An integrator that equips helicopters for mine-survey teams needs a way to put a small underwater vehicle into the sea and fetch it back with no boat or diver. It wants a floating, self-propelled launch and recovery cradle that hangs on the hoist line and is steered by radio. Each customer brings its own radio, so the radio must be changeable without opening the main electronics.

The vehicle is a cylinder 190 mm across and goes in nose first. The lug on its back is 40 mm long, 30 wide and 30 high; its top overhangs toward the tail by 12 mm, 8 mm deep. The line is 12 mm polyester with a spliced eye. The vehicle must not come free in the air, even on a wrong command. Two people handle the cradle on deck.

The maker is a sheet-metal and machining shop with two fitters. Its largest printer bed is 250 by 210 mm.

| Need | Target or limit |
|---|---|
| Volume | 5 a year |
| Payload | 45 kg, lifted from the sea at up to 2.5 g |
| Line off plumb, sideways | 15° |
| Vehicle's entry | 0.8 m/s, 90 mm off line, rolled 25° |
| Afloat and empty | within 10° of level, 15 litres of reserve buoyancy |
| Thrust | 120 N ahead, 80 N sideways |
| Supply | own battery, 14.8 V, at most 1,400 W, 8 minutes at full power |
| Electrics | IP68, sea water |
| Stowed length and width | 2,100 by 650 mm |
| Mass without vehicle | 45 kg |
| Cost to build | €16,000 each; special tooling €2,000 a year |

---

**What the sea and the hoist ask**

1. *Loads.* The latch holds 45 × 2.5 × 9.81 = 1,104 N. The mass budget is 34 kg with the line's end and its block, but the pieces add up to 38.6 kg, so I size the lift for the larger sum: (45 + 38.6) × 2.5 × 9.81 = 2,050 N. I take the line at 20° sideways and docking at 1 m/s, both beyond the brief. I add a 200 N hand push on the nose, for deck handling.

2. *Metal.* The spine and boom tubes, channel and hoops hold about 2.8 litres of metal: 7.5 kg in aluminium, 22 kg in stainless. Stainless would bring the cradle to about 53 kg, over the limit. The frame is therefore anodised 5052 sheet and 6061. Stainless is kept for the hook, most pins, the swivel with its toggle and link, and small parts such as the lower float straps.

**Catching a rolling cylinder**

3. *Cage.* An open-topped 3 mm channel, 825 mm long with a 246 mm bore, is held round by four hoops of 40 by 8 mm. Saddles join the hoops to a 100 by 50 by 3 mm tube overhead, the spine. Eight HDPE guides lie on a 206 mm bore, so the 190 mm vehicle slides in with play.

4. *Entry.* A 15° sheet cone, cut at a slant, forms the scoop. At mid-height its mouth is 413 mm across inside, so the vehicle may be (413 − 190) / 2 = 111 mm off line to either side. Two HDPE top rails flare into a funnel that takes the lug at up to 30° of roll and turns it upright.

5. *Stopping.* Vehicle and cradle are both free to move, so the buffer sees ½ × (45 × 38.6 / 83.6) × 1² = 10 J. A rubber block 30 mm long should take that in about 13 mm, an estimate still to be tested.

**A latch that cannot open in the air**

6. *Hook, not pawl.* A plain pawl is the simpler choice. With friction of 0.2, dragging it open under the hanging vehicle takes up to 441 × (30 + 0.2 × 138) / 86 = 295 N at the lever. The actuator peaks at 300 N, and a swell lightens the vehicle further, so the pawl loses. The jaw is instead a hook whose 10 mm beak lies under the lug's lip. The vehicle's weight slides the lip over the beak and traps it. A stalled actuator then puts 300 × 86 / 148 = 174 N on the beak, and 174 × 10 / (12 × 7² / 6) = 18 MPa at its root.

7. *Letting go.* The jaw comes free only afloat, after the thrusters have pushed the lug back to the buffer. A gate on the controller board also blocks "open" unless the immersion sensor is wet.

8. *Hook loads.* The lip bears on 12 by 8 mm of steel: 1,104 / 96 = 11.5 MPa. The load draws the jaw shut onto a stop pin with 1,104 × 30 / 46 = 720 N. The pivot's bushes carry (1,104 + 720) / (10 × 12) = 15 MPa, of 75 allowed. Against the spring the actuator needs 32 × 38 / 86 = 14 N, and a few newtons more for the jaw's own weight, of its rated 200 N.

**Hanging freely**

9. *Lift point.* The lift pin stands 188 mm from the cage's boom end, and the electronics box is centred 480 mm further aft. The cradle therefore hangs scoop down, and gravity seats the lug on the hook. A toggle with two crossed 12 mm pins lets the block line up with the line, so the swivel is only pulled. With the line 20° to one side I estimate 26 MPa in the toggle's bushes, of 75.

**Floating level, steering sideways**

10. *Four thrusters, toed 35°.* Each should give about 45 N. Two would give 90 N at most, short of 120. Four at 35° give 4 × 45 × cos 35° = 147 N ahead and 4 × 45 × sin 35° = 103 N sideways. At 45° the thrust ahead falls to 127 N, only 6% in hand; at 20° the sideways thrust is 62 N and fails.

11. *Thruster position.* Outboard of the floats, the 92 mm ducts would bring the width to 574 + 2 × 92 = 758 mm, over the limit. They go underneath, and the floats' lower ends are cut back for the wash.

12. *Drive.* The motor gives 25 A × 60 / (2π × 470) = 0.51 N m. The 76 mm propeller should need up to 0.44 N m at 3,000 rpm. It drives directly, flooded, on plastic bushes, with no shaft seal. The speed controllers are rated 30 A.

13. *Floats and boom.* Two strapped foam floats of about 19 litres each carry the cradle. A boom holds another 3 litres about 0.68 m ahead of the cage's middle, worth 3 × 1.025 × 9.81 × 0.68 = 21 N m if that end dips. At the cage's end the same moment takes 5 litres, just where the wash needs room. Doubling the boom's 425 mm would bring the length to about 2,310 mm, over the limit. The boom joins the spine on a milled spigot, with a shim chosen to suit the tube's bore.

**Power, radio and cables**

14. *Battery.* Eight minutes at 1,400 W takes 187 Wh. The 18 Ah pack holds 14.8 × 18 = 266 Wh, about 11 minutes.

15. *Box.* The milled 6061 box hangs under the keel, where its weight helps to keep the cradle upright. The controllers' chassis passes heat to its walls. A 3 mm cord in a 2.3 mm groove seals the lid with 23% squeeze.

16. *Radio.* The modem sits on the deck under a printed dome and plugs into a junction box on the spine. A customer's radio goes in without opening the main box.

17. *Cables.* Each thruster's lead leaves through a gland in the duct's wall, ahead of the blades, so no slack lies in the mouth. Leads are clipped along the cage and end in plugs. One trunk cable runs to the junction box, partly in conduit.

**Making five a year**

- Channel, hoops, scoop, straps and hangers: laser-cut and rolled or bent sheet. This keeps bends to simple arcs and folds.
- Saddles, spigot, clevis, latch housing and box: milled 6061, with inside corners that a cutter can reach.
- Ducts, motor bases, nose cones, tip and dome: printed ASA; propellers: printed PETG. A mould for 20 ducts a year would use up the tooling allowance. The 270 mm wide tip prints corner to corner to fit the bed.
- Floats: routed foam, painted. Guides, rails and block: machined HDPE.
- Bought: motors, speed controllers, battery, contactor, actuator, sensors, modem, connectors, glands, bushes, spliced line and stainless fasteners.

**Order of assembly**

1. Weld the scoop to its hoop; screw the hoops and guides to the channel.
2. Build the thrusters and bolt them on.
3. Load the box, close it, test it under vacuum, hang it and plug in the leads.
4. Fit the saddles with the top rails and end stop.
5. Build the latch into the spine on the bench; bolt down the spine and the lift clevis.
6. Strap on the floats; fit the dome, then the boom.
7. Pin the line's eye, close the block round it and pin it to the clevis. Trim in a tank.

For service, the latch's lid unscrews and the lever can be pushed by hand.

**Check against the brief**

- Volume: met; nothing needs a production tool.
- Payload at 2.5 g: latch and lift bushes have margin on paper; the whole path is to be proof-tested.
- No release in the air: not met until the weak spot below is mended. The lip and the wet gate both guard a latched vehicle; to be tested. It depends on the lug's overhang.
- Line 15° sideways: free to move, as the hanging block rolls at least 23° before it meets the clevis; its strength belongs to the proof test.
- Entry: 111 mm sideways and 30° of roll on paper. Missed if a wave carries the vehicle 90 mm high: the scoop is open on top, and it would strike the spine's end. Before release the scoop must get a sloping guide overhead that presses a high nose down and still lets the rolled lug through; it is to be tried in waves, and the trim checked again. The buffer is to be tested.
- Afloat: an estimated 5° scoop up, with 58 − 37 = 21 litres in reserve; tank test.
- Thrust: 147 and 103 N estimated; to be tested. Two propellers always run astern, where the duct helps less.
- Supply: 14.8 V met. The shafts take up to 4 × 0.44 × 314 = 553 W, so 1,400 W holds if the drives are over 40% efficient; power and running time are to be tested.
- IP68: the bought electrical units outside the box are rated, except the motors, which run flooded with coated windings; the box is to be tested.
- Size: met, about 1,890 by 574 mm.
- Mass: met at 38.6 kg, though over my 34 kg budget. Two people sharing it evenly carry 19.3 kg each; the model has no handles, so handholds must be chosen and tried on deck.
- Radio change: met for a radio that fits under the dome and takes the same plug, 5 V 0.2 A supply and serial link. Whether the customers' radios do is still to be asked of the integrator; any other needs an adapter, a larger dome or, if it draws more current, a stronger 5 V regulator put into the main box before delivery.
- Cost: not costed. Printed parts, sheet metal and the absence of moulds serve it. Bought parts, material and the shop's hours must be added up against the €16,000 before release.

A weak spot remains: if power fails with the actuator run out, the jaw stays open and doesn't hold a vehicle. The crew must hoist one only after the modem has reported "locked". Before release the actuator must give way to one with a spring return, which draws the rod in when power fails or the "open" command ends, so that the jaw can shut; its fit between the lift clevis and the lever, and the shutting with the power cut, are to be tested. The model doesn't show either change yet: it still has the actuator without a spring return, and its scoop lacks the overhead guide.

design.py (build123d, millimetres) builds the pieces and their assembly, and ends with product, the parts list, where each made piece names the folder of its shop programs. Its other words: bodies: what moves as one, the first standing still; joins: how the copies of a body hold; joints: a tree, each at 0 in the pose drawn; after: joints that move first; holds_by: the pair that keeps a setting, or hand, or load; stops: copies that meet at the end of a range; followers: pushed along until they touch; springs: their two ends; cables: drawn only; order: each copy with the way it comes from, and how far; show: about six seconds of the product at work; stands: false if it is held, hung or bolted down; mounted: what a wall, door or bench holds; carries: the load of its use; yearly: how many are made in a year; spec: the ratings, loads, sizes and flows of such a product; drives: what moves each axis; tools: tool points with their payload; balances: it walks, flies, swims or balances. Part 1 of 4:

FILE: design.py
"""Four-thruster cradle that launches and recovers a small underwater vehicle on a helicopter's line."""
from functools import cache
from math import atan2, cos, degrees, pi, radians, sin, sqrt, tan

from build123d import *


# The cradle's frame: X along the cage toward the scoop, Y across, Z up when afloat. Angles round the cage count from its keel.
HANG_ANGLE = 55
HANG_HEIGHT, PITCH_RANGE, ROLL_RANGE = 1133, (-100.9, 6.5), (-44.8, 44.8)  # the roll is that afloat; hanging, it is 23 to 31 each way
PAYLOAD, SNATCH = 45, 2.5  # kg, and the g of a lift out of the sea
VEHICLE_LUG_L, VEHICLE_LUG_H, VEHICLE_LIP = 40, 30, (12, 8)  # the lug on the vehicle's back is 30 wide; its top overhangs toward the scoop in a lip, so long and deep
VEHICLE_BACK_Z = (78, 90)  # lying on the lower guides, and against the top rails
SIDES = (-1, 1)
PITCH = {3: 0.5, 4: 0.7, 5: 0.8, 6: 1, 8: 1.25, 10: 1.5, 12: 1.75}
CLEAR = {3: 3.4, 4: 4.5, 5: 5.5, 6: 6.6, 8: 9}
PIN_PLAY, EDGE_BREAK = 0.04, 0.3
PILOT = 2.4  # for thread-forming screws in plastic

# Cage
CAGE_L, CAGE_R, CHANNEL_T, CHANNEL_ARC = 825, 123, 3, 112
HOOP_W, HOOP_T, HOOP_ARC = 40, 8, 126
CHANNEL_R = CAGE_R + CHANNEL_T
HOOP_R = CHANNEL_R + HOOP_T
HOOP_X = (0, 215, 586, CAGE_L - HOOP_W)
HOOP_HOLE_X = (11, 29)
HOOP_SCREW_ANGLES = (-38, 0, 38)
KEEL_ARC, RAIL_ARC, SHEER_ARC, WINDOW_CORNER = 22, (53, 70), 84, 6
WINDOWS = [  # corners as (x, angle)
    [(48, KEEL_ARC), (207, KEEL_ARC), (207, RAIL_ARC[0]), (48, RAIL_ARC[0])],
    [(75, 59), (170, RAIL_ARC[1]), (207, RAIL_ARC[1]), (207, SHEER_ARC), (48, SHEER_ARC), (48, 59)],
    [(263, KEEL_ARC), (578, KEEL_ARC), (578, RAIL_ARC[0]), (263, RAIL_ARC[0])],
    [(284, RAIL_ARC[1]), (578, RAIL_ARC[1]), (578, SHEER_ARC), (284, SHEER_ARC)],
    [(676, KEEL_ARC), (741, KEEL_ARC), (741, RAIL_ARC[0]), (676, RAIL_ARC[0])],
    [(660, RAIL_ARC[1]), (750, RAIL_ARC[1]), (750, SHEER_ARC), (660, SHEER_ARC)],
]
PAD_L, PAD_W, PAD_BORE = 245, 30, 206  # guides for a vehicle 190 across
PAD_RAIL_ANGLE, PAD_SHEER_ANGLE = 62, 102
PAD_RAMP, PAD_TAIL_RAMP = (30, 11), (36, 17)  # a lead-in at each end: long and deep
PAD_FLOOR, PAD_NUT, PAD_NUT_SLOT = 4, (8, 4.7), (13, 8.2, 3)  # an ISO 4032 M5 nut lies in a slot that keeps it from turning
PAD_BOLT_X, PAD_TAIL_X = 186, 227
SUNK_HEAD, SUNK_BY = 11.2, 0.2  # ISO 10642 M5
# Two top rails hold the vehicle's back down. Their mouth is a funnel that takes its lug at up to 30 degrees of roll, and turns it upright.
TOP_RAIL_X, TOP_RAIL_W, TOP_RAIL_H, TOP_RAIL_ANGLE, TOP_RAIL_RAMP = (-45, CAGE_L - HOOP_X[1]), 20, 33, 160, (45, 14)
TOP_RAIL_FLOOR, TOP_RAIL_COUNTERBORE, TOP_RAIL_SLIP = 6, 10, 6
FUNNEL_L, FUNNEL_FLARE, FUNNEL_LIP, FUNNEL_SHOULDER, FUNNEL_BLEND, FUNNEL_SCREW_ANGLE = 245, 60, 12, 105, 40, 135
SADDLE_HALF, SADDLE_FACE, SADDLE_ANGLE, SADDLE_LEG, SADDLE_REBATE, SADDLE_FILLET = 139, 146, 120, 108, 131, 8.5
SADDLE_SCREW_Y, SADDLE_WINDOW, SADDLE_WINDOW_CORNER = 35, [(51, 138), (53, 118), (85, 98), (100, 107), (82, 138)], 6.5
SADDLE_LIP_Y, SADDLE_LIP_T, SADDLE_LIP_PLAY = 165, 6, 0.5  # lips take the floats' lift
RELIEF_DEPTH, RELIEF_ARC = 10, 38  # under the funnel the vehicle may still pitch and roll: the throat saddle arches over all that its lug can reach
FRONT_SADDLE_L, FRONT_BOLT_X, FRONT_BOLT_Y = 60, (14, 46), 30
EAR_X, EAR_T, EAR_H, EAR_BEVEL, EAR_PLAY = 24, 10, 35, 22, 0.3

# Scoop: a cone that is open on top and cut off at a slant
SCOOP_R, SCOOP_T, SCOOP_FLARE, SCOOP_ARC = 129, 3, 15, 130.5
SCOOP_REACH, SCOOP_RAKE, SLOT_CORNER = 289, 28, 4
SLOT_PITCH = 20.5
SLOT_ROWS = [(43, 212, SLOT_PITCH, 6, 10.5), (235, 289, SLOT_PITCH * 2 / 3, 6, 8), (307, 361, 11.5, 4, 6.5), (377, 398, 11.5, 2, 5.5)]  # from, to, pitch, slots a side, angle

# Spine and boom
TUBE_W, TUBE_H, TUBE_T, TUBE_CORNER = 100, 50, 3, 3
TUBE_Z = 143
DECK_Z, FLOOR_Z = TUBE_Z + TUBE_H, TUBE_Z + TUBE_T
BOOM_X, SPINE_END = (-485, -60), 890
ROOT_SCREW_X, TANG_SCREW_X, BOOM_SCREW_Y = (-132, -90), (-461, -421), 22
ACCESS_D = 12  # lets a screw and its key through the deck
SPIGOT_X, SPIGOT_WALL, SPIGOT_CORNER, SPIGOT_LEAD = (-144, 168), 5, 8.5, 1
SPIGOT_PLAY, SHIM_T = 1.6, 1.5  # enters the smallest bore that EN 755-8 allows; the shim's sheet is chosen to suit the tube
SPIGOT_WINDOWS, SPIGOT_NECKS = [(-122, -100), (-80, 6), (54, 144)], [((-138, -60), 26), ((-14, 74), 44)]  # necks run between the screws
BOOM_FLOAT_Z, BOOM_FLOAT_HALF, BOOM_FLOAT_CHINE, BOOM_FLOAT_CROWN, BOOM_FLOAT_ROUND = (138, 215), 98, 172, 42, 10
TIP_L, TIP_HALF, TIP_WIDEST, TIP_H, TIP_WALL, TIP_FLOOR = 160, 135, 65, 78, 3, 8
TIP_EDGE, TIP_ARCH = 5, (0.95, 1.39)  # the rounding of its rim; the fullness of its shoulders and crown
TIP_SKEW = 45  # lies corner to corner on the printer's bed
TIP_SCREW_X, TIP_SCREW_Y = (-540, -505), 28
TANG_X, TANG_W, TANG_T, TANG_SLOT = (-552, -409), 76, 8, (110, 24)

# Side floats and their straps
FLOAT_X, FLOAT_CENTRE, FLOAT_R, FLOAT_RIM = (4, 833), (157, 77), 130, 6
FLOAT_NOTCH = (198, 109)
FLOAT_SLOPES = [((FLOAT_X[0], 180), 7), ((FLOAT_X[1], 188), -10)]  # where the top meets each end, and its rise in degrees
JET_Z, JET_Y, JET_ANGLES = 28, 273, (45, 32)  # the lower ends are cut back for the thrusters' wash
BAR_Y, BAR_T, BAR_Z = 266, 5, (72, 112)
BAR_GROOVE_PLAY, BAR_GROOVE_CORNER = 3, 6.5
GROOVE_FILLET, GROOVE_LIP, LIP_SPAN, LIP_ARCS = 8, 4, (10, 70), {1: (7, 83), -1: (7, -90)}
WIDE_X, WIDE_W, WIDE_T, WIDE_HOLE_X, WIDE_HOLE_Z, WIDE_DECK_Y = (152, 756), 36, 3, 11, (80, 102), 39
NARROW_X, NARROW_W, NARROW_T, NARROW_HOLE_X, NARROW_HOLE_Z = (268, CAGE_L - PAD_BOLT_X), 24, 2, 6, 84
STRAP_Y, STRAP_KNEE, STRAP_LEAN = BAR_Y + BAR_T, 115, 22
NARROW_R = STRAP_Y - FLOAT_CENTRE[0]
NARROW_Z = BAR_Z[0] - NARROW_R

# Thrusters; a thruster's own Z runs from its nose to its tail, its X toward its bracket
THRUSTER_AT, TOE = (-21, 185, -101), 35
BRACKET_Y, BRACKET_T, BRACKET_W, BRACKET_Z, BRACKET_CORNER = 137, 6, 38, (-142, 11), 6
BRACKET_SCREW_Z, BRACKET_PILOT_D, BRACKET_EYE_Z, BRACKET_EYE_D = (-22, -2), 13, -50, 20
STAY_X, STAY_W = 62, 16
CLIP_Z = -133
SEAT_Z = (-33, 7)
FOOT_H, FOOT_DEPTH, FOOT_HOLES, INSERT_D, INSERT_L = 50, 40, (22, 34), 5, 8
DUCT_D, DUCT_L, MOUTH_D, THROAT_D, THROAT_Z = 92, 105, 84, 79, (-6, 28)
VANES, VANE_T, TAIL_D, TAIL_TIP_D = 4, 2.5, 38, 8
HUB_D, HUB_Z, ARM_T, ARM_PAD = 36, (-18, THROAT_Z[0]), 4, (8, 12)
ARM_ANGLES = (45, 135, 225, 315)
ARM_Z = sum(HUB_Z) / 2
STEM_D, STEM_Z, STEM_SHOULDER_D = 12, 16, 15  # carries the stator and both bushes
LEAD_R, LEAD_SLOT, LEAD_Z, NOSE_SCREW_R = 12, 6.6, -14, 12  # the lead is laid into an open slot
LEAD_BEND, LEAD_BOSS_D, LEAD_GLAND, LEAD_GLAND_THREAD = 18, 26, (15, 3.5, 16.8, 21), (12, 1.5, 8)  # it runs taut to a gland in the duct's wall, 35 ahead of the blades: hexagon and dome, each across and high
LEAD_NUT, LEAD_NUT_PLAY = (17, 5), 0.4  # the gland's lock nut lies flush in a pocket of that wall
KEY_T, KEY_H, KEY_PLAY, KEY_LEAD = 2, 9, 0.25, 1  # ribs in the duct that clock the motor's arms
NOSE_L, NOSE_SEAT = 28, 8
SHAFT_D, SHAFT_END, COLLAR_D, COLLAR_H, END_PLAY = 5, -26, 12, 7, 0.15
STATOR_D, STATOR_H, BELL_D, BELL_Z, BELL_PLATE, BELL_HOLE_R = 27.4, 14, 35, (-2, 22), 4, 9
PROP_D, PROP_HUB_D, PROP_PITCH, PROP_CAP, BLADES, BLADE_Z = 76, 40, 100, 3, 3, 10
BLADE_SECTIONS = [(12, 22, 3.4), (22, 25, 3), (31, 29, 2.6), (39, 26, 2.2)]  # radius, chord, thickness

# Electronics box; its own origin is the middle of its sealing face
BOX_AT = (668, 0, -250)
BOX_L, BOX_W, BOX_H, BOX_CORNER = 276, 202, 96, 12
FLANGE_L, FLANGE_W, FLANGE_H, FLANGE_CORNER, LID_T = 300, 226, 21, 6, 6
LID_SCREW_PITCH, LID_SCREW_EDGE, LID_SCREW_COUNTS = 38, 5, (8, 5)
BOX_WALL, ROOM_CORNER, LEDGE_Z, LEDGE_Y = 5, 16, 64, 80
SEAL_OFFSET, SEAL_CORD, SEAL_GROOVE = 4.5, 3, (4, 2.3)
THRUSTER_PORTS = [(y, 40) for y in (-60, -20, 20, 60)]
VENT_PORT, SWITCH_PORT, SENSOR_PORT, CHARGE_PORT, PORT_D = *[(y, 70) for y in (-54, -18, 18, 54)], 10.2
GLAND_AT, GLAND_THREAD, GLAND_D, GLAND_L, GLAND_SOCKET = (-93, 76), 20, 37, 46, 24
HANGER_X, HANGER_T, HANGER_W, HANGER_FOOT_W, HANGER_ANGLE = (655, 762), 3, 30, 46, 45
HANGER_FOOT_Z, HANGER_FOOT_HOLES, HANGER_HOLE_X = (-182, -146), (13, (-175, -164)), 8
CHASSIS_X, CHASSIS_W, CHASSIS_T, CHASSIS_SCREWS = (-92, 130), 187, 4, ((-76, 55), 86.5)
CHASSIS_Z = LEDGE_Z - CHASSIS_T
CHASSIS_EYE, CHASSIS_EYE_D = (8, 48), 20
BATTERY, BATTERY_X, HAT_T, HAT_W, HAT_FOOT = (88, 148, 46), 70, 1.5, 70, 15  # sixteen 21700 cells
CUSHION_T, CUSHION_SQUEEZE = 5, 1.5
DRIVER, DRIVER_X, DRIVER_Y = (60, 24, 14), 64, (-51, -17, 17, 51)
FUSE_BLOCK, FUSE_BLOCK_AT, CONTACTOR, CONTACTOR_AT = (72, 26, 24), (-30, 78), (44, 36, 40), (-38, 42)  # the fuses face the lid
PHASE_SOCKET, PHASE_PLUG, PHASE_X, PHASE_EYE_D, PHASE_GRIP, PHASE_PINCH = (20, 10, 10), (16, 6, 16), -82, 8, 6, 0.05  # the thrusters' leads unplug from the chassis
LEAK_PROBE, LEAK_PROBE_Z = (24, 8, 2), 4.5  # on both end walls, just over the lid, where water gathers afloat and hanging
BOARD, BOARD_CORNER, BOARD_AT, BOARD_HOLES, STANDOFF = (80, 104, 1.6), 3, (-30, -30), (72, 96), 8
BOARD_PLUGS = {"supply": (30, -26), "coil": (10, -44), "trunk": (-16, 22), "stop": (-33, 36), "immersion": (-33, -36),
               **{f"driver {k + 1}": (-33, y) for k, y in enumerate((21, 7, -7, -21))}}
EAR_REACH = 5  # from an electrical unit's case to its screws
CONDUIT_D, CONDUIT_BORE, CONDUIT_RIB, CONDUIT_PITCH = 30, 24, 1.3, 7
CONDUIT_WAY = [(584, -172, -182), (618, -210, -204), (671, -226, -230), (735, -208, -237), (792, -168, -213)]
KEEL_CLIP_X, KEEL_CLIP_ANGLE, RAIL_CLIP_X, HOOP_CLIP_ANGLE = 310, 12, 530, 40
COIL_AT, COIL_R, COIL_CLIP_ANGLE = (680, -119), (60, 54), 300  # spare cable beside the near aft thruster
CABLE_CLIP, CONDUIT_CLIP = (6, 12, 0.8, 1.5, 5.3, 11.5), (CONDUIT_D, 15, 1, 1.8, 6.4, 24)  # bore, width, band, lining, hole, reach
LOOM_CLIP, LOOM_CLIP_X, LOOM_CLIP_Z = (10, 12, 0.8, 1.5, 5.3, 13.5), (430, 510), 178  # on the spine's near side
RADOME_X, RADOME_L, RADOME_R, RADOME_NOSE, RADOME_WALL = 770, 240, 61, 52, 3
RADOME_SCREW_X, RADOME_SEAT, RADIO, RADIO_X = 106, 7, (44, 30, 26), 816
ANODE, ANODE_X, ANODE_Z = (36, 24, 10), (-88, 40), 77  # on the box's far side, under water

STOP_SWITCH, STOP_SWITCH_X, STOP_BUTTON = (44, 44, 20), 585, (16, 30, 11)  # on the dry deck; the button's neck, head and height

# Latch: a sprung steel hook that lets go only off load. The lug lifts it on the way in, and it drops behind the lug in 40 ms, before the buffer throws the vehicle back.
# The hanging vehicle slides its lug's lip over the beak and into the throat, and draws the jaw shut onto the stop pin. The lip then traps the beak, and the top rails the hull,
# whatever the weight or the friction: a stalled actuator bends the beak with 20 MPa. It comes free only afloat, when the thrusters have pushed the lug back to the buffer. The jaw bears 6 kN at its throat.
LATCH_X, JAW_X, JAW_Z, JAW_T, JAW_BOSS_R = 482, 500, 134, 12, 12
JAW_REACH, JAW_NOSE, JAW_TOE, JAW_HEEL, JAW_BACK = 148, 31, 20, 20, (-50, 9)
JAW_DROP = JAW_Z - VEHICLE_BACK_Z[1] - 1  # the toe clears the highest back
BEAK_L, BEAK_ROUND = VEHICLE_LIP[0] - 2, 2  # the lip bears on the throat before the beak reaches the lug's post
BEAK_Z = VEHICLE_BACK_Z[0] + VEHICLE_LUG_H - VEHICLE_LIP[1] - BEAK_ROUND  # its top passes under the lowest lip
JAW_PLAY, JAW_SWING = 7, 17.5  # the play lets the beak swing clear of a seated lug
LEVER_H, LEVER_FRONT, LEVER_TIP, LEVER_FILLET, STOP_PIN_RISE = 96, 11, 10, 8, 46
SPRING_X, SPRING_SEAT, SPRING_POCKET_D, SPRING_POCKET_L = -38, 5, 12.5, 10  # from the jaw's pivot
SPRING_WIRE, SPRING_D, SPRING_COILS, SPRING_FREE, SPRING_L = 1.2, 11, 12, 44, 34  # 16 N shut and 32 N open
JAW_PIN_D, ROD_PIN_D, SLOT_W = 10, 6, 15
STROKE, ACTUATOR_L, ACTUATOR_D, ROD_D, FORK_W, FORK_R = 50, 185, 30, 14, 22, 8
ROD_IDLE, NEST_PLAY = 26, 0.2  # the rod's pin stands back from the lever; the barrel's nose lies in the housing's wall, under the lid
CASE_L, CASE_W, CASE_Z, CASE_CORNER, CASE_LID_T, CASE_SCREWS = 112, 94, (194, 235), 6, 3, (38, 42)
CASE_WALL, CASE_FLOOR_Z, CASE_ROOM_CORNER = 10, 200, 8.5
ACTUATOR_X, ACTUATOR_Z = JAW_X - LEVER_FRONT - ROD_PIN_D / 2 - ROD_IDLE - ACTUATOR_L, CASE_Z[1] - NEST_PLAY - ACTUATOR_D / 2
CHEEK_X, CHEEK_HALF, CHEEK_CORNER, CHEEK_SCREW_X, CHEEK_SCREW_Y = (-31, 52), 22, 4, (-18, 43), 14.6
BOSS_X, BOSS_Z, LEVER_SLOT_X, PAWL_SLOT_X = (3, 33), 123, (-8, 46), (-40, 10)
DECK_WINDOW, FLOOR_WINDOW, FLOOR_SLOT = ((-34, 55), 58), ((1, 35), 48), ((-140, 10), SLOT_W)
# One switch faces the lever, and lets go when the jaw's toe has risen 2; the other sees its flank once the toe is clear of the lug.
LATCH_SWITCH, LATCH_SWITCH_HOLES, LATCH_SWITCH_GAP, OPEN_SWITCH_X = (24, 16, 8), (19, 4.5), 1, 37
CASE_NOTCHES = [(0, ACTUATOR_D + 2 * NEST_PLAY, ACTUATOR_Z - ACTUATOR_D / 2 - NEST_PLAY), (-22, 12, CASE_FLOOR_Z + 1)]  # for the barrel and for the switches' leads: y, width, sill
LUG_BASE, LUG_SCREWS, LUG_T, LUG_R = (24, 50, 7), (7, 17), 10.5, 9
STOP_X, STOP_T, STOP_W, STOP_Z, STOP_SCREWS = HOOP_X[1] + HOOP_W, 20, 36, 92, (10, 136)  # bears on a saddle
BUFFER_L, BUFFER_H = JAW_X - JAW_REACH - JAW_PLAY - VEHICLE_LUG_L - STOP_X - STOP_T, 20  # takes the 10 J of docking at 1 m/s in 13
SEATED, SEATED_X, SEATED_SCREW_Y = (40, 68, 20), 324, 28  # looks down on the lug, from 3 or more above its path
JUNCTION, JUNCTION_X, JUNCTION_PORTS, JUNCTION_PITCH, JUNCTION_TRUNK_Z = (110, 30, 30), 675, 5, 20, 16  # on the spine's near side

# Lift point; the toggle's and the link's own origin is the lift pin. The toggle's two crossed pins let the block line up with the line, so that the swivel is only pulled.
# 2.5 g with the line 20 degrees to one side gives 26 MPa in the toggle's long bushes, 14 in the link's, and 25 in the swivel's stud, the pins' friction counted.
LIFT_X, LIFT_Z, LIFT_PIN_D = 188, 226, 12
CLEVIS_X, CLEVIS_W, CLEVIS_BASE, CLEVIS_R, CLEVIS_BOLT_X = (143, 247), 48, 10, 19, (155, HOOP_X[1] + HOOP_W / 2)
SLEEVE_D, SLEEVE_BORE = 14, 8.5  # keeps the bolt from crushing the spine
ROLL_Z, TOGGLE_W, TOGGLE_T, TOGGLE_FILLET, LIFT_EYE_D = 38, 24, 12, 8.5, LIFT_PIN_D + 2
CLEVIS_SLOT, LINK_SLOT = TOGGLE_W + 3, TOGGLE_T + 3  # with two bushes' flanges and their play
LINK_T, LINK_W, LINK_FOOT, LINK_L, LINK_CORNER, LINK_BEVEL = 22, CLEVIS_W, ROLL_Z - TOGGLE_W / 2, 97, 5.5, 2
LINK_WINDOW, LINK_WINDOW_Z, STUD_D, STUD_FILLET = 36, (61, 82), 12, 1.5
BLOCK_W, BLOCK_D, BLOCK_Z, BLOCK_BEVEL, BLOCK_SCREW_X, BLOCK_SCREW_Z = 112, 64, (34, 179), 9, 15, (56, 90)
BLOCK_NOTCH = (28, 48)  # an arch in each lower edge, for the toggle's swing: its width and its top
BLOCK_SEAT, BLOCK_ROOMS = 20.5, [(28, (60, 84)), (54, (98, 173))]  # square: for the swivel's nut, and for the eye
BLOCK_PIN_ROOM = (88, 50)  # for the cross pin's head and nut: its width and its top
FAIRLEAD_D, FAIRLEAD_T = 50, 3
FAIRLEAD_NECK, FAIRLEAD_LIP, FAIRLEAD_BORE, FAIRLEAD_PLAY = 34, 38, 28, 0.2
LINE_D, LINE_TOP = 12, 700
# The line ends in a spliced eye on a round thimble, pinned in the swivel's fork; its tail is buried over 22 diameters.
THIMBLE_Z, THIMBLE_ROOT, THIMBLE_W, THIMBLE_PLAY, THIMBLE_PIN_D, EYE_ANGLE, BURY_D, BURY_L = 132, 26, 16, 0.2, 10, 20, 14, 264
TERMINAL_D, TERMINAL_W, TERMINAL_Z = 30, 26, (LINK_L + 1.5 + STUD_FILLET, 106, 144)  # its shoulder, its slot's floor and its top

UP, DOWN = (Align.CENTER, Align.CENTER, Align.MIN), (Align.CENTER, Align.CENTER, Align.MAX)
OVER = Rot(180, 0, 0)
END_FOR_END = Pos(CAGE_L, 0, 0) * Rot(0, 0, 180)


def polar(angle, r):
    return r * sin(radians(angle)), -r * cos(radians(angle))


def outward(x, angle, r):
    """A place on the cage whose Z points away from the cage's axis."""
    return Rot(angle, 0, 0) * Pos(x, 0, -r) * OVER


def inward(x, angle, r):
    return outward(x, angle, r) * OVER


def sideways(x, y, z):
    """A place whose Z points away from the centre plane."""
    return Pos(x, y, z) * Rot(-90 if y > 0 else 90, 0, 0)


def clip_seats(x, angle, r, way=1):
    """A cable clip's seat on each side of the cage; its loop lies away from the keel, or toward it."""
    return [outward(x, side * angle, r) * Rot(0, 0, 90 * side * way) for side in SIDES]


def both_sides(x):
    """A piece that is drawn for +Y, there and turned round for -Y."""
    return [Pos(x, 0, 0) * Rot(0, 0, turn) for turn in (180, 0)]


def within(frames, places):
    return [frame * place for frame in frames for place in places]


def raised(places, height):
    return [place * Pos(0, 0, height) for place in places]


def block(x, y, z, mode=Mode.ADD):
    with Locations(tuple(sum(v) / 2 for v in (x, y, z))):
        Box(*(abs(b - a) for a, b in (x, y, z)), mode=mode)


def disc(d, z, mode=Mode.ADD):
    with Locations((0, 0, min(z))):
        Cylinder(d / 2, abs(z[1] - z[0]), align=UP, mode=mode)


def drilled(places, d, depth, above=1):
    with Locations(*raised(places, above)):
        Cylinder(d / 2, depth + above, align=DOWN, mode=Mode.SUBTRACT)


def tapped(places, d, depth):
    """Blind: the core hole runs three pitches on."""
    drilled(places, d, depth)
    drilled(places, d - PITCH[d], depth + 3 * PITCH[d])


def countersunk(places, head, d):
    with Locations(*places):
        Cone(d / 2, head / 2, (head - d) / 2, align=DOWN, mode=Mode.SUBTRACT)
    drilled(places, head, 0)


def turned(profile):
    """The sketch of a profile of (radius, z), for revolving about Z."""
    with BuildSketch(Plane.XZ) as sketch:
        with BuildLine():
            Polyline(*profile, close=True)
        make_face()
    return sketch.sketch


def folds(corners, radii, t):
    """Each bend of a strip whose metal lies left of the corners: its ends, the headings there, its angle and its inside radius."""
    bends = []
    for a, b, c, r in zip(*(map(Vector, corners[k:]) for k in range(3)), radii):
        u, v = (b - a).normalized(), (c - b).normalized()
        angle = degrees(atan2(u.cross(v).Z, u.dot(v)))
        setback = (r + t * (angle > 0)) * tan(radians(abs(angle) / 2))
        bends.append((b - u * setback, u, b + v * setback, v, angle, r))
    return bends


def strip(corners, radii, t):
    """The section of a bent strip, on the YZ plane."""
    bends = folds(corners, radii, t)
    left = lambda way, by: Vector(-way.Y, way.X) * by
    first, last = Vector(corners[0]), Vector(corners[-1])
    with BuildSketch(Plane.YZ) as section:
        with BuildLine():
            for by in (0, t):
                at = first + left(bends[0][1], by)
                for start, u, end, v, *_ in bends:
                    Line(at, start + left(u, by))
                    at = TangentArc(start + left(u, by), end + left(v, by), tangent=u) @ 1
                Line(at, last + left(bends[-1][3], by))
            Line(first, first + left(bends[0][1], t))
            Line(last, last + left(bends[-1][3], t))
        make_face()
    return section.sketch


def along_tangent(angle, by):
    """A point of the line that touches the channel at that angle."""
    y, z = polar(angle, CHANNEL_R)
    return y + by * cos(radians(angle)), z + by * sin(radians(angle))


# Corners, inside radii and thickness of the bent strips
NARROW_HEEL = (NARROW_Z - polar(PAD_RAIL_ANGLE, CHANNEL_R)[1]) / sin(radians(PAD_RAIL_ANGLE))
WIDE_BENDS = ([(STRAP_Y, BAR_Z[0]), (STRAP_Y, STRAP_KNEE), (STRAP_Y - (DECK_Z - STRAP_KNEE) * tan(radians(STRAP_LEAN)), DECK_Z), (WIDE_DECK_Y - 9, DECK_Z)][::-1], (105, 25), WIDE_T)
NARROW_BENDS = ([(STRAP_Y, NARROW_HOLE_Z + 8), (STRAP_Y, NARROW_Z), along_tangent(PAD_RAIL_ANGLE, NARROW_HEEL), along_tangent(PAD_RAIL_ANGLE, -9)], (NARROW_R, 2), NARROW_T)
HANGER_BENDS = ([along_tangent(HANGER_ANGLE, 10), along_tangent(HANGER_ANGLE, -17), (BOX_W / 2, HANGER_FOOT_Z[1]), (BOX_W / 2, HANGER_FOOT_Z[0])], (4, 4), HANGER_T)
HAT_Y, HAT_H = BATTERY[0] / 2 + 0.6, BATTERY[2] + CUSHION_T - CUSHION_SQUEEZE
HAT_BENDS = ([(-HAT_Y - HAT_FOOT, 0), (-HAT_Y, 0), (-HAT_Y, HAT_H), (HAT_Y, HAT_H), (HAT_Y, 0), (HAT_Y + HAT_FOOT, 0)], (1.5,) * 4, HAT_T)

# Frames of the repeated groups
PAD_ANGLES = [side * a for side in SIDES for a in (PAD_RAIL_ANGLE, PAD_SHEER_ANGLE)]
PADS = within((Pos(), END_FOR_END), [inward(0, a, CAGE_R) for a in PAD_ANGLES])
TOP_RAILS = [END_FOR_END * inward(0, -side * TOP_RAIL_ANGLE, CAGE_R) for side in SIDES]
HOOPS = [Pos(x, 0, 0) for x in HOOP_X]
BRACKET_FRAMES = both_sides(HOOP_W / 2) + both_sides(CAGE_L - HOOP_W / 2)
THRUSTERS = within((Pos(), END_FOR_END), [Plane((THRUSTER_AT[0], side * THRUSTER_AT[1], THRUSTER_AT[2]), (sin(radians(TOE)), -side * cos(radians(TOE)), 0), (cos(radians(TOE)), side * sin(radians(TOE)), 0)).location for side in SIDES])
FOOT = THRUSTERS[1].inverse() * Pos(HOOP_W / 2, BRACKET_Y + BRACKET_T, THRUSTER_AT[2]) * Rot(90, 0, 0)
WIDE_STRAPS = [frame for x in WIDE_X for frame in both_sides(x)]
NARROW_STRAPS = [frame for x in NARROW_X for frame in both_sides(x)]
HANGERS = [frame for x in HANGER_X for frame in both_sides(x)]
BOX, LATCH = Pos(*BOX_AT), Pos(LATCH_X, 0, 0)

# Holes, each in the frame of its piece; Z points out of the face that the screw comes from
HOOP_HOLES = [inward(x, a, CHANNEL_R) for x in HOOP_HOLE_X for a in HOOP_SCREW_ANGLES]
END_PAD_HOLES = [outward(x, a, HOOP_R) for x in HOOP_HOLE_X for a in PAD_ANGLES]
MID_PAD_HOLES = [outward(PAD_TAIL_X - HOOP_X[1], a, HOOP_R) for a in PAD_ANGLES]
SADDLE_LEG_HOLES = [outward(x, side * SADDLE_ANGLE, SADDLE_FACE) for x in HOOP_HOLE_X for side in SIDES]
SADDLE_HOLES = [Pos(HOOP_W / 2, side * SADDLE_SCREW_Y, TUBE_Z) for side in SIDES]
FRONT_SADDLE_HOLES = [Pos(x, side * FRONT_BOLT_Y, TUBE_Z) for x in FRONT_BOLT_X for side in SIDES]
SEAT_HOLES = [sideways(x - HOOP_W / 2, BRACKET_Y, z) for x in HOOP_HOLE_X for z in BRACKET_SCREW_Z]
STAY_HOLES = within((Pos(), END_FOR_END), [sideways(STAY_X, side * CHANNEL_R, 0) for side in SIDES])
KEEL_CLIP_HOLES = [outward(KEEL_CLIP_X, side * KEEL_CLIP_ANGLE, CHANNEL_R) * Rot(0, 0, -90) for side in SIDES]
RAIL_CLIP_HOLES = clip_seats(RAIL_CLIP_X, PAD_RAIL_ANGLE, CHANNEL_R, -1)
CHANNEL_CLIP_HOLES, HOOP_CLIP_HOLES = KEEL_CLIP_HOLES + RAIL_CLIP_HOLES, clip_seats(HOOP_W / 2, HOOP_CLIP_ANGLE, HOOP_R)
COIL_CLIP_HOLE = sideways(COIL_AT[0] + COIL_R[0] * cos(radians(COIL_CLIP_ANGLE)), -BOX_W / 2, COIL_AT[1] + COIL_R[1] * sin(radians(COIL_CLIP_ANGLE))) * Rot(0, 0, COIL_CLIP_ANGLE) * Pos(CABLE_CLIP[5], 0)
BOX_CLIP_HOLE = BOX.inverse() * COIL_CLIP_HOLE
PAD_HOLES = [Pos(x, 0, PAD_FLOOR) for x in (*HOOP_HOLE_X, PAD_TAIL_X)]
PAD_BOLT_HOLE = Pos(PAD_BOLT_X, 0, PAD_FLOOR)
TOP_RAIL_HOLES = [Pos(CAGE_L - x - HOOP_HOLE_X[0], 0, TOP_RAIL_FLOOR) for x in HOOP_X[1:3]]
FUNNEL_HOLES = {hand: Pos(0, 0, CAGE_R) * inward(HOOP_W - HOOP_HOLE_X[0], hand * (TOP_RAIL_ANGLE - FUNNEL_SCREW_ANGLE), CAGE_R - TOP_RAIL_FLOOR) for hand in SIDES}
SADDLE_RAIL_HOLES, SADDLE_FUNNEL_HOLES = ([inward(HOOP_HOLE_X[0], side * a, CAGE_R) for side in SIDES] for a in (TOP_RAIL_ANGLE, FUNNEL_SCREW_ANGLE))
SADDLE_STOP_HOLES = [Pos(HOOP_W, side * STOP_SCREWS[0], STOP_SCREWS[1]) * Rot(0, 90, 0) for side in SIDES]
ROOT_HOLES = [Pos(x, side * BOOM_SCREW_Y, TUBE_Z) * OVER for x in ROOT_SCREW_X for side in SIDES]
TANG_HOLES = [Pos(x, side * BOOM_SCREW_Y, TUBE_Z) * OVER for x in TANG_SCREW_X for side in SIDES]
TIP_HOLES = [Pos(x, side * TIP_SCREW_Y, BOOM_FLOAT_Z[0]) * OVER for x in TIP_SCREW_X for side in SIDES]
WIDE_BAR_HOLES = [sideways(side * WIDE_HOLE_X, STRAP_Y + WIDE_T, z) for side in SIDES for z in WIDE_HOLE_Z]
WIDE_DECK_HOLES = [Pos(side * WIDE_HOLE_X, WIDE_DECK_Y, DECK_Z + WIDE_T) for side in SIDES]
NARROW_BAR_HOLES = [sideways(side * NARROW_HOLE_X, STRAP_Y + NARROW_T, NARROW_HOLE_Z) for side in SIDES]
NARROW_RAIL_HOLE = outward(0, PAD_RAIL_ANGLE, CHANNEL_R + NARROW_T)
HANGER_RAIL_HOLES = [outward(side * HANGER_HOLE_X, HANGER_ANGLE, CHANNEL_R + HANGER_T) for side in SIDES]
HANGER_BOX_HOLES = [sideways(side * HANGER_FOOT_HOLES[0], BOX_W / 2 + HANGER_T, z) for side in SIDES for z in HANGER_FOOT_HOLES[1]]
FOOT_INSERTS = [FOOT * Pos(u * FOOT_HOLES[0] / 2, v * FOOT_HOLES[1] / 2) for u in SIDES for v in SIDES]
ARM_HOLES = [Rot(0, 0, a) * Pos(DUCT_D / 2 - 0.2, 0, ARM_Z) * Rot(0, 90, 0) for a in ARM_ANGLES]
LEAD_PORT = Pos(MOUTH_D / 2 + LEAD_GLAND_THREAD[2], 0, LEAD_Z - LEAD_BEND) * Rot(0, 90, 0)
LEAD_NUT_SEAT = LEAD_PORT * Pos(0, 0, LEAD_NUT[1] - LEAD_GLAND_THREAD[2]) * OVER
NOSE_HOLES = [Pos(0, side * NOSE_SCREW_R, HUB_Z[0] - NOSE_SEAT) * OVER for side in SIDES]
PROP_HOLES, PROP_VENTS = ([Rot(0, 0, a + turn) * Pos(BELL_HOLE_R, 0, BELL_Z[1] + PROP_CAP) for a in (0, 180)] for turn in (0, 90))
LID_HOLES = [Pos((k - (LID_SCREW_COUNTS[0] - 1) / 2) * LID_SCREW_PITCH, side * (FLANGE_W / 2 - LID_SCREW_EDGE)) * OVER for side in SIDES for k in range(LID_SCREW_COUNTS[0])]
LID_HOLES += [Pos(side * (FLANGE_L / 2 - LID_SCREW_EDGE), (k - (LID_SCREW_COUNTS[1] - 1) / 2) * LID_SCREW_PITCH) * OVER for side in SIDES for k in range(LID_SCREW_COUNTS[1])]
PORTS = [Pos(-BOX_L / 2, y, z) * Rot(0, -90, 0) for y, z in (*THRUSTER_PORTS, SWITCH_PORT, CHARGE_PORT, VENT_PORT, SENSOR_PORT)]
GLAND_PORT = sideways(GLAND_AT[0], -BOX_W / 2, GLAND_AT[1])
BOX_HANGER_HOLES = within([BOX.inverse()], raised(within(HANGERS, HANGER_BOX_HOLES), -HANGER_T))
LEDGE_HOLES = [Pos(x, side * CHASSIS_SCREWS[1], LEDGE_Z) * OVER for x in CHASSIS_SCREWS[0] for side in SIDES]
HAT_HOLES = [Pos(u * (HAT_W / 2 - 12), v * (HAT_Y + HAT_FOOT - 5), HAT_T) for u in SIDES for v in SIDES]
BOARD_CORNERS = [Pos(u * BOARD_HOLES[0] / 2, v * BOARD_HOLES[1] / 2) for u in SIDES for v in SIDES]
CASE_LID_HOLES = [Pos(k * CASE_SCREWS[0], side * CASE_SCREWS[1], CASE_Z[1]) for k in (-1, 0, 1) for side in SIDES]
CHEEK_HOLES = [Pos(x, side * CHEEK_SCREW_Y, FLOOR_Z) * OVER for x in CHEEK_SCREW_X for side in SIDES]
PIVOT_X = JAW_X - LATCH_X
LATCH_SWITCHES = [Pos(PIVOT_X - LEVER_FRONT - LATCH_SWITCH_GAP, 0, CASE_FLOOR_Z), Pos(OPEN_SWITCH_X, -JAW_T / 2 - LATCH_SWITCH_GAP, CASE_FLOOR_Z) * Rot(0, 0, 90)]  # shut and open; each looks along its X
LATCH_SWITCH_SCREWS = [Pos(-LATCH_SWITCH_HOLES[0], side * LATCH_SWITCH_HOLES[1]) for side in SIDES]
JAW_PIN_HOLES = [sideways(PIVOT_X, CHEEK_HALF, JAW_Z), sideways(PIVOT_X - LEVER_FRONT - JAW_PIN_D / 2, CHEEK_HALF, JAW_Z + STOP_PIN_RISE)]  # the pivot, and the stop that bears the load
SPRING_POCKET = Pos(PIVOT_X + SPRING_X, 0, JAW_Z + SPRING_SEAT + SPRING_L - SPRING_POCKET_L) * OVER
LUG_HOLES = [Pos(u * LUG_SCREWS[0], v * LUG_SCREWS[1], LUG_BASE[2]) for u in SIDES for v in SIDES]
STOP_HOLES = raised(within(HOOPS[1:2], SADDLE_STOP_HOLES), STOP_T)
SEATED_HOLES = [Pos(0, side * SEATED_SCREW_Y, SEATED[2]) for side in SIDES]
CLEVIS_HOLES = [Pos(x, 0, DECK_Z + CLEVIS_BASE) for x in CLEVIS_BOLT_X]
BLOCK_HOLES = [sideways(side * BLOCK_SCREW_X, BLOCK_SEAT, z) for side in SIDES for z in BLOCK_SCREW_Z]
RADOME_HOLES = [Pos(side * RADOME_SCREW_X, 0, RADOME_SEAT) for side in SIDES]


def ears(size):
    return [Pos(side * (size[0] / 2 + EAR_REACH), 0, 3) for side in SIDES]


# Where the electrical units stand
DRIVERS = [Pos(DRIVER_X, y, LEDGE_Z) for y in DRIVER_Y]
PHASE_SOCKETS = [Pos(PHASE_X, y, CHASSIS_Z) * OVER * Rot(0, 0, 90) for y, _ in THRUSTER_PORTS]
FUSE_BLOCK_SEAT = Pos(*FUSE_BLOCK_AT, CHASSIS_Z) * OVER
CONTACTOR_SEAT = Pos(*CONTACTOR_AT, CHASSIS_Z) * OVER
BATTERY_SEAT = Pos(BATTERY_X, 0, CHASSIS_Z) * OVER
HAT_SEAT = BATTERY_SEAT * Rot(0, 0, 90)
BATTERY_STOPS = [BATTERY_SEAT * Pos(0, side * (BATTERY[1] / 2 + 3.5)) for side in SIDES]  # a pillar at each end
BOARD_SEAT = Pos(*BOARD_AT, CHASSIS_Z) * OVER
LEAK_PROBES = [Pos(side * (BOX_L / 2 - BOX_WALL), 0, LEAK_PROBE_Z) * Rot(0, -90 * side, 90) for side in SIDES]
RADIO_SEAT, STOP_SWITCH_SEAT, SEATED_SEAT = Pos(RADIO_X, 0, DECK_Z), Pos(STOP_SWITCH_X, 0, DECK_Z), Pos(SEATED_X, 0, TUBE_Z) * OVER
JUNCTION_SEAT = sideways(JUNCTION_X, -TUBE_W / 2, TUBE_Z + TUBE_H / 2)
JUNCTION_SOCKETS = [Pos((k - (JUNCTION_PORTS - 1) / 2) * JUNCTION_PITCH, 0, JUNCTION[2]) for k in range(JUNCTION_PORTS)]
TRUNK_SOCKET = Pos(JUNCTION[0] / 2, 0, JUNCTION_TRUNK_Z) * Rot(0, 90, 0)
LOOM_CLIP_HOLES = [sideways(x, -TUBE_W / 2, LOOM_CLIP_Z) * Rot(0, 0, 90) for x in LOOM_CLIP_X]
ANODES = [sideways(x, BOX_W / 2, ANODE_Z) for x in ANODE_X]
ANODE_HOLES = raised(within(ANODES, ears(ANODE)), -3)
UNIT_HOLES = within(DRIVERS, ears(DRIVER)) + within([FUSE_BLOCK_SEAT], ears(FUSE_BLOCK)) + within([CONTACTOR_SEAT], ears(CONTACTOR)) + within(PHASE_SOCKETS, ears(PHASE_SOCKET))
SPINE_UNIT_HOLES = within([RADIO_SEAT], ears(RADIO)) + within([STOP_SWITCH_SEAT], ears(STOP_SWITCH)) + within([JUNCTION_SEAT], ears(JUNCTION))

# The spine's holes by diameter: on the wall's outside, through that wall
SADDLE_SCREWS = raised(within(HOOPS[1:], SADDLE_HOLES), TUBE_T)
on_deck = lambda places: [Pos(p.position.X, p.position.Y, DECK_Z) for p in places]
under_floor = lambda places: [Pos(p.position.X, p.position.Y, TUBE_Z) * OVER for p in places]
SPINE_HOLES = [
    (CLEAR[5], under_floor(within([LATCH], CHEEK_HOLES))),
    (CLEAR[6], under_floor(SADDLE_SCREWS + FRONT_SADDLE_HOLES) + on_deck(FRONT_SADDLE_HOLES)),
    (CLEAR[8], on_deck(CLEVIS_HOLES[:1])),
    (ACCESS_D, on_deck(SADDLE_SCREWS)),
    (SLEEVE_D + 0.5, under_floor(CLEVIS_HOLES[1:]) + on_deck(CLEVIS_HOLES[1:])),
]
SPINE_THREADS = [
    (3, on_deck(within(WIDE_STRAPS, WIDE_DECK_HOLES) + within([Pos(ACTUATOR_X, 0)], LUG_HOLES) + within([Pos(RADOME_X, 0)], RADOME_HOLES))
     + raised(SPINE_UNIT_HOLES, -3) + under_floor(within([SEATED_SEAT], SEATED_HOLES))),
    (5, LOOM_CLIP_HOLES),
]
CHANNEL_BOLT_HOLES = STAY_HOLES + raised(within(NARROW_STRAPS[:2], [NARROW_RAIL_HOLE]), -NARROW_T)  # bolts from outside, nuts inside


# Cage
def make_channel():
    with BuildPart() as channel:
        skin = Face.revolve(Edge.make_line(*[(x, *polar(CHANNEL_ARC, CAGE_R)) for x in (0, CAGE_L)]), 2 * CHANNEL_ARC, -Axis.X)
        for corners in WINDOWS:
            middle = (min(a for _, a in corners) + max(a for _, a in corners)) / 2
            for side in SIDES:
                with BuildSketch(Plane(inward(0, side * middle, CAGE_R)), mode=Mode.PRIVATE) as window:
                    with BuildLine():
                        Polyline(*[(x, side * CAGE_R * sin(radians(a - middle))) for x, a in corners], close=True)
                    make_face()
                    fillet(window.vertices(), WINDOW_CORNER)
                skin = skin.cut(extrude(window.sketch, 10, both=True, mode=Mode.PRIVATE)).face()
        thicken(skin, CHANNEL_T if skin.normal_at().Z < 0 else -CHANNEL_T)
        from_inside = raised(within(HOOPS, HOOP_HOLES), CHANNEL_T) + raised(within(PADS, [*PAD_HOLES, PAD_BOLT_HOLE]), -PAD_FLOOR)
        from_outside = CHANNEL_CLIP_HOLES + CHANNEL_BOLT_HOLES + raised(within(HANGERS, HANGER_RAIL_HOLES), -HANGER_T)
        drilled(from_inside + from_outside, CLEAR[5], CHANNEL_T + 1)
    return channel.part


END_HOOP_THREADS = [(5, HOOP_HOLES), (6, raised(SADDLE_LEG_HOLES, HOOP_R - SADDLE_FACE)),
                    (5, within(both_sides(HOOP_W / 2), [sideways(x - HOOP_W / 2, sqrt(HOOP_R ** 2 - z ** 2), z) for x in HOOP_HOLE_X for z in BRACKET_SCREW_Z]) + HOOP_CLIP_HOLES)]
MID_HOOP_THREADS = END_HOOP_THREADS[:2]


def hoop(threads, pad_holes):
    with BuildPart() as ring:
        with BuildSketch(Plane(outward(0, -HOOP_ARC, CHANNEL_R) * Rot(90, 0, 0))):
            Rectangle(HOOP_W, HOOP_T, align=(Align.MIN, Align.MIN))
        revolve(axis=Axis.X, revolution_arc=2 * HOOP_ARC)
        for d, places in threads:
            drilled(places, d, HOOP_T + 1.5)
        drilled(pad_holes, CLEAR[5], HOOP_T + 1)
        countersunk(raised(pad_holes, -SUNK_BY), SUNK_HEAD, CLEAR[5])
    return ring.part


def make_front_hoop():
    return hoop(END_HOOP_THREADS, END_PAD_HOLES)


def make_throat_hoop():
    return hoop(END_HOOP_THREADS, END_PAD_HOLES)


def make_mid_hoop():
    return hoop(MID_HOOP_THREADS, MID_PAD_HOLES)


def saddle_section(lips=False):
    """Arches over the bore, and takes the hoop's ends in a rebate of each leg."""
    slope = lambda z: (SADDLE_FACE + z * cos(radians(SADDLE_ANGLE))) / sin(radians(SADDLE_ANGLE))
    heel = polar(SADDLE_LEG, HOOP_R)
    knee = (SADDLE_HALF * sin(radians(SADDLE_ANGLE)) - SADDLE_FACE) / cos(radians(SADDLE_ANGLE))
    under, over = (FLOAT_NOTCH[1] + SADDLE_LIP_PLAY + t for t in (0, SADDLE_LIP_T))
    lip = [(slope(over), over), (SADDLE_LIP_Y, over), (SADDLE_LIP_Y, under), (slope(under), under)] if lips else []
    with BuildSketch(Plane.YZ) as section:
        with BuildLine():
            Polyline((0, TUBE_Z), (slope(TUBE_Z), TUBE_Z), *lip, (SADDLE_HALF, knee), (SADDLE_HALF, heel[1]), heel)
            RadiusArc(heel, polar(SADDLE_REBATE, HOOP_R), -HOOP_R)
            Line(polar(SADDLE_REBATE, HOOP_R), polar(SADDLE_REBATE, CAGE_R))
            RadiusArc(polar(SADDLE_REBATE, CAGE_R), (0, CAGE_R), -CAGE_R)
            Line((0, CAGE_R), (0, TUBE_Z))
        make_face()
        fillet([section.vertices().sort_by_distance(corner)[0] for corner in (polar(SADDLE_REBATE, HOOP_R), *lip[::3])], SADDLE_FILLET)
        mirror(about=Plane.YZ)
    return section.sketch


def make_saddle():
    with BuildPart() as saddle:
        extrude(saddle_section(lips=True), HOOP_W, dir=(1, 0, 0))
        with BuildSketch(Plane.YZ) as windows:
            Polygon(*SADDLE_WINDOW, align=None)
            fillet(windows.vertices(), SADDLE_WINDOW_CORNER)
            mirror(about=Plane.YZ)
        extrude(amount=HOOP_W, dir=(1, 0, 0), mode=Mode.SUBTRACT)
        drilled(SADDLE_LEG_HOLES, CLEAR[6], SADDLE_FACE - CHANNEL_R)
        tapped(SADDLE_HOLES, 6, 15)
        tapped(SADDLE_RAIL_HOLES, 5, 12)
        tapped(SADDLE_STOP_HOLES, 6, 12)
        drilled([Pos(HOOP_W / 2, 0, TUBE_Z)], 8, TUBE_Z - CAGE_R + 1)  # for the lift bolt
    return saddle.part


def make_throat_saddle():
    with BuildPart() as saddle:
        extrude(saddle_section(lips=True), HOOP_W, dir=(1, 0, 0))
        with BuildSketch(Plane.YZ):  # the lug's way
            with BuildLine(mode=Mode.PRIVATE):
                way = CenterArc((0, 0), CAGE_R, 90 - RELIEF_ARC, 2 * RELIEF_ARC)
            SlotArc(way, 2 * RELIEF_DEPTH)
        extrude(amount=HOOP_W, dir=(1, 0, 0), mode=Mode.SUBTRACT)
        drilled(SADDLE_LEG_HOLES, CLEAR[6], SADDLE_FACE - CHANNEL_R)
        drilled(SADDLE_HOLES, 6, TUBE_Z - CAGE_R)
        tapped(SADDLE_FUNNEL_HOLES, 5, 12)
    return saddle.part


def make_front_saddle():
    top = TUBE_Z + EAR_H
    with BuildPart() as saddle:
        extrude(saddle_section(), FRONT_SADDLE_L, dir=(1, 0, 0))
        with BuildSketch(*[Plane.XZ.offset(side * ((TUBE_W + EAR_T) / 2 + EAR_PLAY)) for side in SIDES]):  # ears that locate the spine
            Polygon((EAR_X, TUBE_Z), (FRONT_SADDLE_L, TUBE_Z), (FRONT_SADDLE_L, top), (EAR_X + EAR_BEVEL, top), (EAR_X, top - EAR_BEVEL), align=None)
        extrude(amount=EAR_T / 2, both=True)
        drilled(SADDLE_LEG_HOLES, CLEAR[6], SADDLE_FACE - CHANNEL_R)
        drilled(FRONT_SADDLE_HOLES, 6, 26)
    return saddle.part


PAD_H = CAGE_R - PAD_BORE / 2

def round_back(x):
    """The back of a guide follows the cage."""
    with Locations(Pos(sum(x) / 2, 0, CAGE_R) * Rot(0, 90, 0)):
        Cylinder(CAGE_R, x[1] - x[0], mode=Mode.INTERSECT)


def rail_slot(place, width):
    """Lets the polyethylene grow with the heat, away from the screw at the mouth."""
    with BuildSketch(Plane(place)) as slot:
        SlotCenterToCenter(TOP_RAIL_SLIP, width)
    return slot.sketch


def rail_plan():
    (mouth, end), half = TOP_RAIL_X, TOP_RAIL_W / 2
    inner, outer = FUNNEL_FLARE - half, FUNNEL_FLARE - half + FUNNEL_LIP
    knees = [(mouth + FUNNEL_L, half), (mouth + FUNNEL_SHOULDER, outer), (mouth + FUNNEL_L, -half)]
    with BuildSketch() as plan:
        Polygon((end, -half), (end, half), *knees[:2], (mouth, outer), (mouth, inner), knees[2], align=None)
        fillet([plan.vertices().sort_by_distance(knee)[0] for knee in knees], FUNNEL_BLEND)
    return plan.sketch


def make_far_top_rail():
    mouth, (run, rise) = TOP_RAIL_X[0], TOP_RAIL_RAMP
    with BuildPart() as rail:
        extrude(rail_plan(), TOP_RAIL_H)
        round_back(TOP_RAIL_X)
        with BuildSketch(Plane.XZ):
            Polygon((mouth, TOP_RAIL_H - rise), (mouth + run, TOP_RAIL_H), (mouth, TOP_RAIL_H), align=None)
        extrude(amount=CAGE_R, both=True, mode=Mode.SUBTRACT)
        drilled([FUNNEL_HOLES[1]], CLEAR[5], TOP_RAIL_FLOOR + 1)
        drilled([FUNNEL_HOLES[1]], TOP_RAIL_COUNTERBORE, 0, above=TOP_RAIL_H)
        for place in TOP_RAIL_HOLES:
            extrude(rail_slot(place, CLEAR[5]), -TOP_RAIL_FLOOR, mode=Mode.SUBTRACT)
            extrude(rail_slot(place, TOP_RAIL_COUNTERBORE), TOP_RAIL_H, mode=Mode.SUBTRACT)
    return rail.part


def make_near_top_rail():
    with BuildPart() as rail:
        add(mirror(make_far_top_rail(), Plane.XZ, mode=Mode.PRIVATE))
    return rail.part


def nut_slot(place):
    with BuildSketch(Plane(place)) as slot:
        RectangleRounded(*PAD_NUT_SLOT)
    return slot.sketch


def make_guide_pad():
    with BuildPart() as pad:
        with BuildSketch(Plane.XZ):
            Polygon((0, 0), (PAD_L, 0), (PAD_L, PAD_H - PAD_TAIL_RAMP[1]), (PAD_L - PAD_TAIL_RAMP[0], PAD_H), (PAD_RAMP[0], PAD_H), (0, PAD_H - PAD_RAMP[1]), align=None)
        extrude(amount=PAD_W / 2, both=True)
        round_back((0, PAD_L))
        drilled([*PAD_HOLES, PAD_BOLT_HOLE], CLEAR[5], PAD_FLOOR + 1)
        for place in [*PAD_HOLES, PAD_BOLT_HOLE]:
            extrude(nut_slot(place), PAD_H, mode=Mode.SUBTRACT)
    return pad.part


def make_scoop():
    radius = lambda x: SCOOP_R + x * tan(radians(SCOOP_FLARE))
    with BuildPart() as scoop:
        skin = Face.revolve(Edge.make_line(*[(x, *polar(-SCOOP_ARC, radius(x))) for x in (0, 2 * SCOOP_REACH)]), 2 * SCOOP_ARC, Axis.X)
        skin = skin.cut(Pos(SCOOP_REACH, 0, 0) * Rot(0, -SCOOP_RAKE, 0) * Solid.make_box(900, 900, 900, Plane((0, -450, -450))))
        for start, end, pitch, count, angle in SLOT_ROWS:
            with BuildSketch(Plane(Pos(0, 0, -SCOOP_R) * Rot(0, SCOOP_FLARE, 0)), mode=Mode.PRIVATE) as slot:
                Polygon(*[(x / cos(radians(SCOOP_FLARE)), side * radius(x) * sin(radians(angle / 2))) for x, side in ((start, -1), (end, -1), (end, 1), (start, 1))], align=None)
                fillet(slot.vertices(), SLOT_CORNER)
            punch = extrude(slot.sketch, 10, both=True, mode=Mode.PRIVATE)
            skin = skin.cut(*[Rot(k * pitch, 0, 0) * punch for k in range(-count, count + 1)]).face()
        thicken(skin, SCOOP_T if skin.normal_at().Z < 0 else -SCOOP_T)
    return scoop.part


# Spine and boom
def tube_section(x):
    with BuildSketch(Plane.YZ.offset(x)) as section:
        with Locations((0, TUBE_Z + TUBE_H / 2)):
            RectangleRounded(TUBE_W, TUBE_H, TUBE_CORNER)
            Rectangle(TUBE_W - 2 * TUBE_T, TUBE_H - 2 * TUBE_T, mode=Mode.SUBTRACT)
    return section.sketch


def rounded(x, width, corner, z=0):
    """A rounded rectangle between two values of x, centred in y."""
    with BuildSketch(Plane.XY.offset(z)) as sketch:
        with Locations((sum(x) / 2, 0)):
            RectangleRounded(x[1] - x[0], width, corner)
    return sketch.sketch


def make_spine():
    with BuildPart() as spine:
        extrude(tube_section(BOOM_X[1]), SPINE_END - BOOM_X[1])
        for (x, width), z in ((DECK_WINDOW, DECK_Z - TUBE_T), (FLOOR_WINDOW, TUBE_Z), (FLOOR_SLOT, TUBE_Z)):  # for the latch
            extrude(rounded([LATCH_X + v for v in x], width, 6, z), TUBE_T, mode=Mode.SUBTRACT)
        for d, places in SPINE_HOLES + SPINE_THREADS:
            drilled(places, d, TUBE_T + 1)
    return spine.part


def make_boom():
    with BuildPart() as boom:
        extrude(tube_section(BOOM_X[0]), BOOM_X[1] - BOOM_X[0])
        drilled(ROOT_HOLES, CLEAR[8], TUBE_T + 1)
        drilled(TANG_HOLES, CLEAR[6], TUBE_T + 1)
    return boom.part


SPIGOT_W, SPIGOT_H = (v - 2 * TUBE_T - SPIGOT_PLAY for v in (TUBE_W, TUBE_H))
SPIGOT_ROOT_HOLES = raised(ROOT_HOLES, -TUBE_T)
SPIGOT_LIFT_HOLE = Pos(CLEVIS_BOLT_X[0], 0, FLOOR_Z + SPIGOT_H)
SPIGOT_BOLT_HOLES = raised(FRONT_SADDLE_HOLES, TUBE_T + SPIGOT_H)


def spigot_windows(z, height):
    for x, width in [*[(x, SPIGOT_W - 2 * SPIGOT_WALL) for x in SPIGOT_WINDOWS], *SPIGOT_NECKS]:
        extrude(rounded(x, width, SPIGOT_CORNER, z), height, mode=Mode.SUBTRACT)


def make_boom_spigot():
    with BuildPart() as spigot:
        block(SPIGOT_X, (-SPIGOT_W / 2, SPIGOT_W / 2), (FLOOR_Z, FLOOR_Z + SPIGOT_H))
        chamfer(spigot.edges().filter_by(Axis.Z), 3 * SPIGOT_LEAD)
        chamfer([e for f in spigot.faces().filter_by(Axis.Z) for e in f.edges()], SPIGOT_LEAD)
        spigot_windows(FLOOR_Z, SPIGOT_H)
        tapped(SPIGOT_ROOT_HOLES, 8, 16)
        tapped([SPIGOT_LIFT_HOLE], 8, 20)
        drilled(SPIGOT_BOLT_HOLES, CLEAR[6], SPIGOT_H)
    return spigot.part


def make_spigot_shim():
    with BuildPart() as shim:
        extrude(rounded(SPIGOT_X, SPIGOT_W, 6 * SPIGOT_LEAD), SHIM_T)
        spigot_windows(0, SHIM_T)
        for d, places in ((CLEAR[8], [SPIGOT_LIFT_HOLE]), (CLEAR[6], SPIGOT_BOLT_HOLES), (CLEAR[4], within(WIDE_STRAPS[:2], WIDE_DECK_HOLES))):  # the last clear the deck screws' tips
            drilled([Pos(p.position.X, p.position.Y, SHIM_T) for p in places], d, SHIM_T)
    return shim.part


def boom_float_section():
    low, high = BOOM_FLOAT_Z
    with BuildSketch(Plane.YZ) as section:
        Polygon((TUBE_W / 2, low), (BOOM_FLOAT_HALF, low), (BOOM_FLOAT_HALF, BOOM_FLOAT_CHINE), (BOOM_FLOAT_CROWN, high), (0, high), (0, DECK_Z), (TUBE_W / 2, DECK_Z), align=None)
        fillet([v for v in section.vertices() if v.Y > low and v.Y != DECK_Z and v.X > 0], BOOM_FLOAT_ROUND)
    return section.sketch


def make_boom_float():
    with BuildPart() as cladding:
        extrude(boom_float_section(), (BOOM_X[1] - BOOM_X[0]) / 2, both=True)
    return cladding.part


TIP_FRAME = Pos(BOOM_X[0], 0, BOOM_FLOAT_Z[0]) * Rot(0, -90, 0) * Rot(0, 0, -TIP_SKEW)


def tip_sections(wall):
    """Half ellipses on a flat bottom, from the boom's end to the nose."""
    reach, edge, sections = TIP_L - TIP_WIDEST - wall, TIP_EDGE - wall, []
    for k in range(12):
        z = (TIP_L - wall) * sin(radians(k * (6.6 if wall else 7.7)))
        half = (TIP_HALF - 1.5 * wall) * sqrt(1 - ((z - TIP_WIDEST) / reach) ** 2)
        high = (TIP_H - wall) * sqrt(1 - (z / (TIP_L - wall)) ** 2) - wall
        with BuildSketch(Plane(Rot(0, 0, TIP_SKEW - 90) * Pos(0, wall, z))) as section:
            with BuildLine():
                Bezier((half, edge), (half, TIP_ARCH[0] * high), (0, TIP_ARCH[1] * high), (-half, TIP_ARCH[0] * high), (-half, edge))
                for side in SIDES:
                    Bezier((side * half, edge), (side * half, 0), (side * (half - edge), 0))
                Line((edge - half, 0), (half - edge, 0))
            make_face()
        sections.append(section.sketch)
    return sections


def make_tip():
    with BuildPart() as tip:
        loft(tip_sections(0))
        loft(tip_sections(TIP_WALL), mode=Mode.SUBTRACT)  # hollow
        with Locations(Rot(0, 0, TIP_SKEW - 90) * Pos(0, 1, 0)):  # seat for the tang
            Box(TANG_W + 4, TIP_FLOOR - 1, BOOM_X[0] - TANG_X[0], align=(Align.CENTER, Align.MIN, Align.MIN))
        holes = within([TIP_FRAME.inverse()], TIP_HOLES)
        drilled(holes, CLEAR[5], TIP_FLOOR + 1)
        countersunk(holes, SUNK_HEAD, CLEAR[5])
    return tip.part
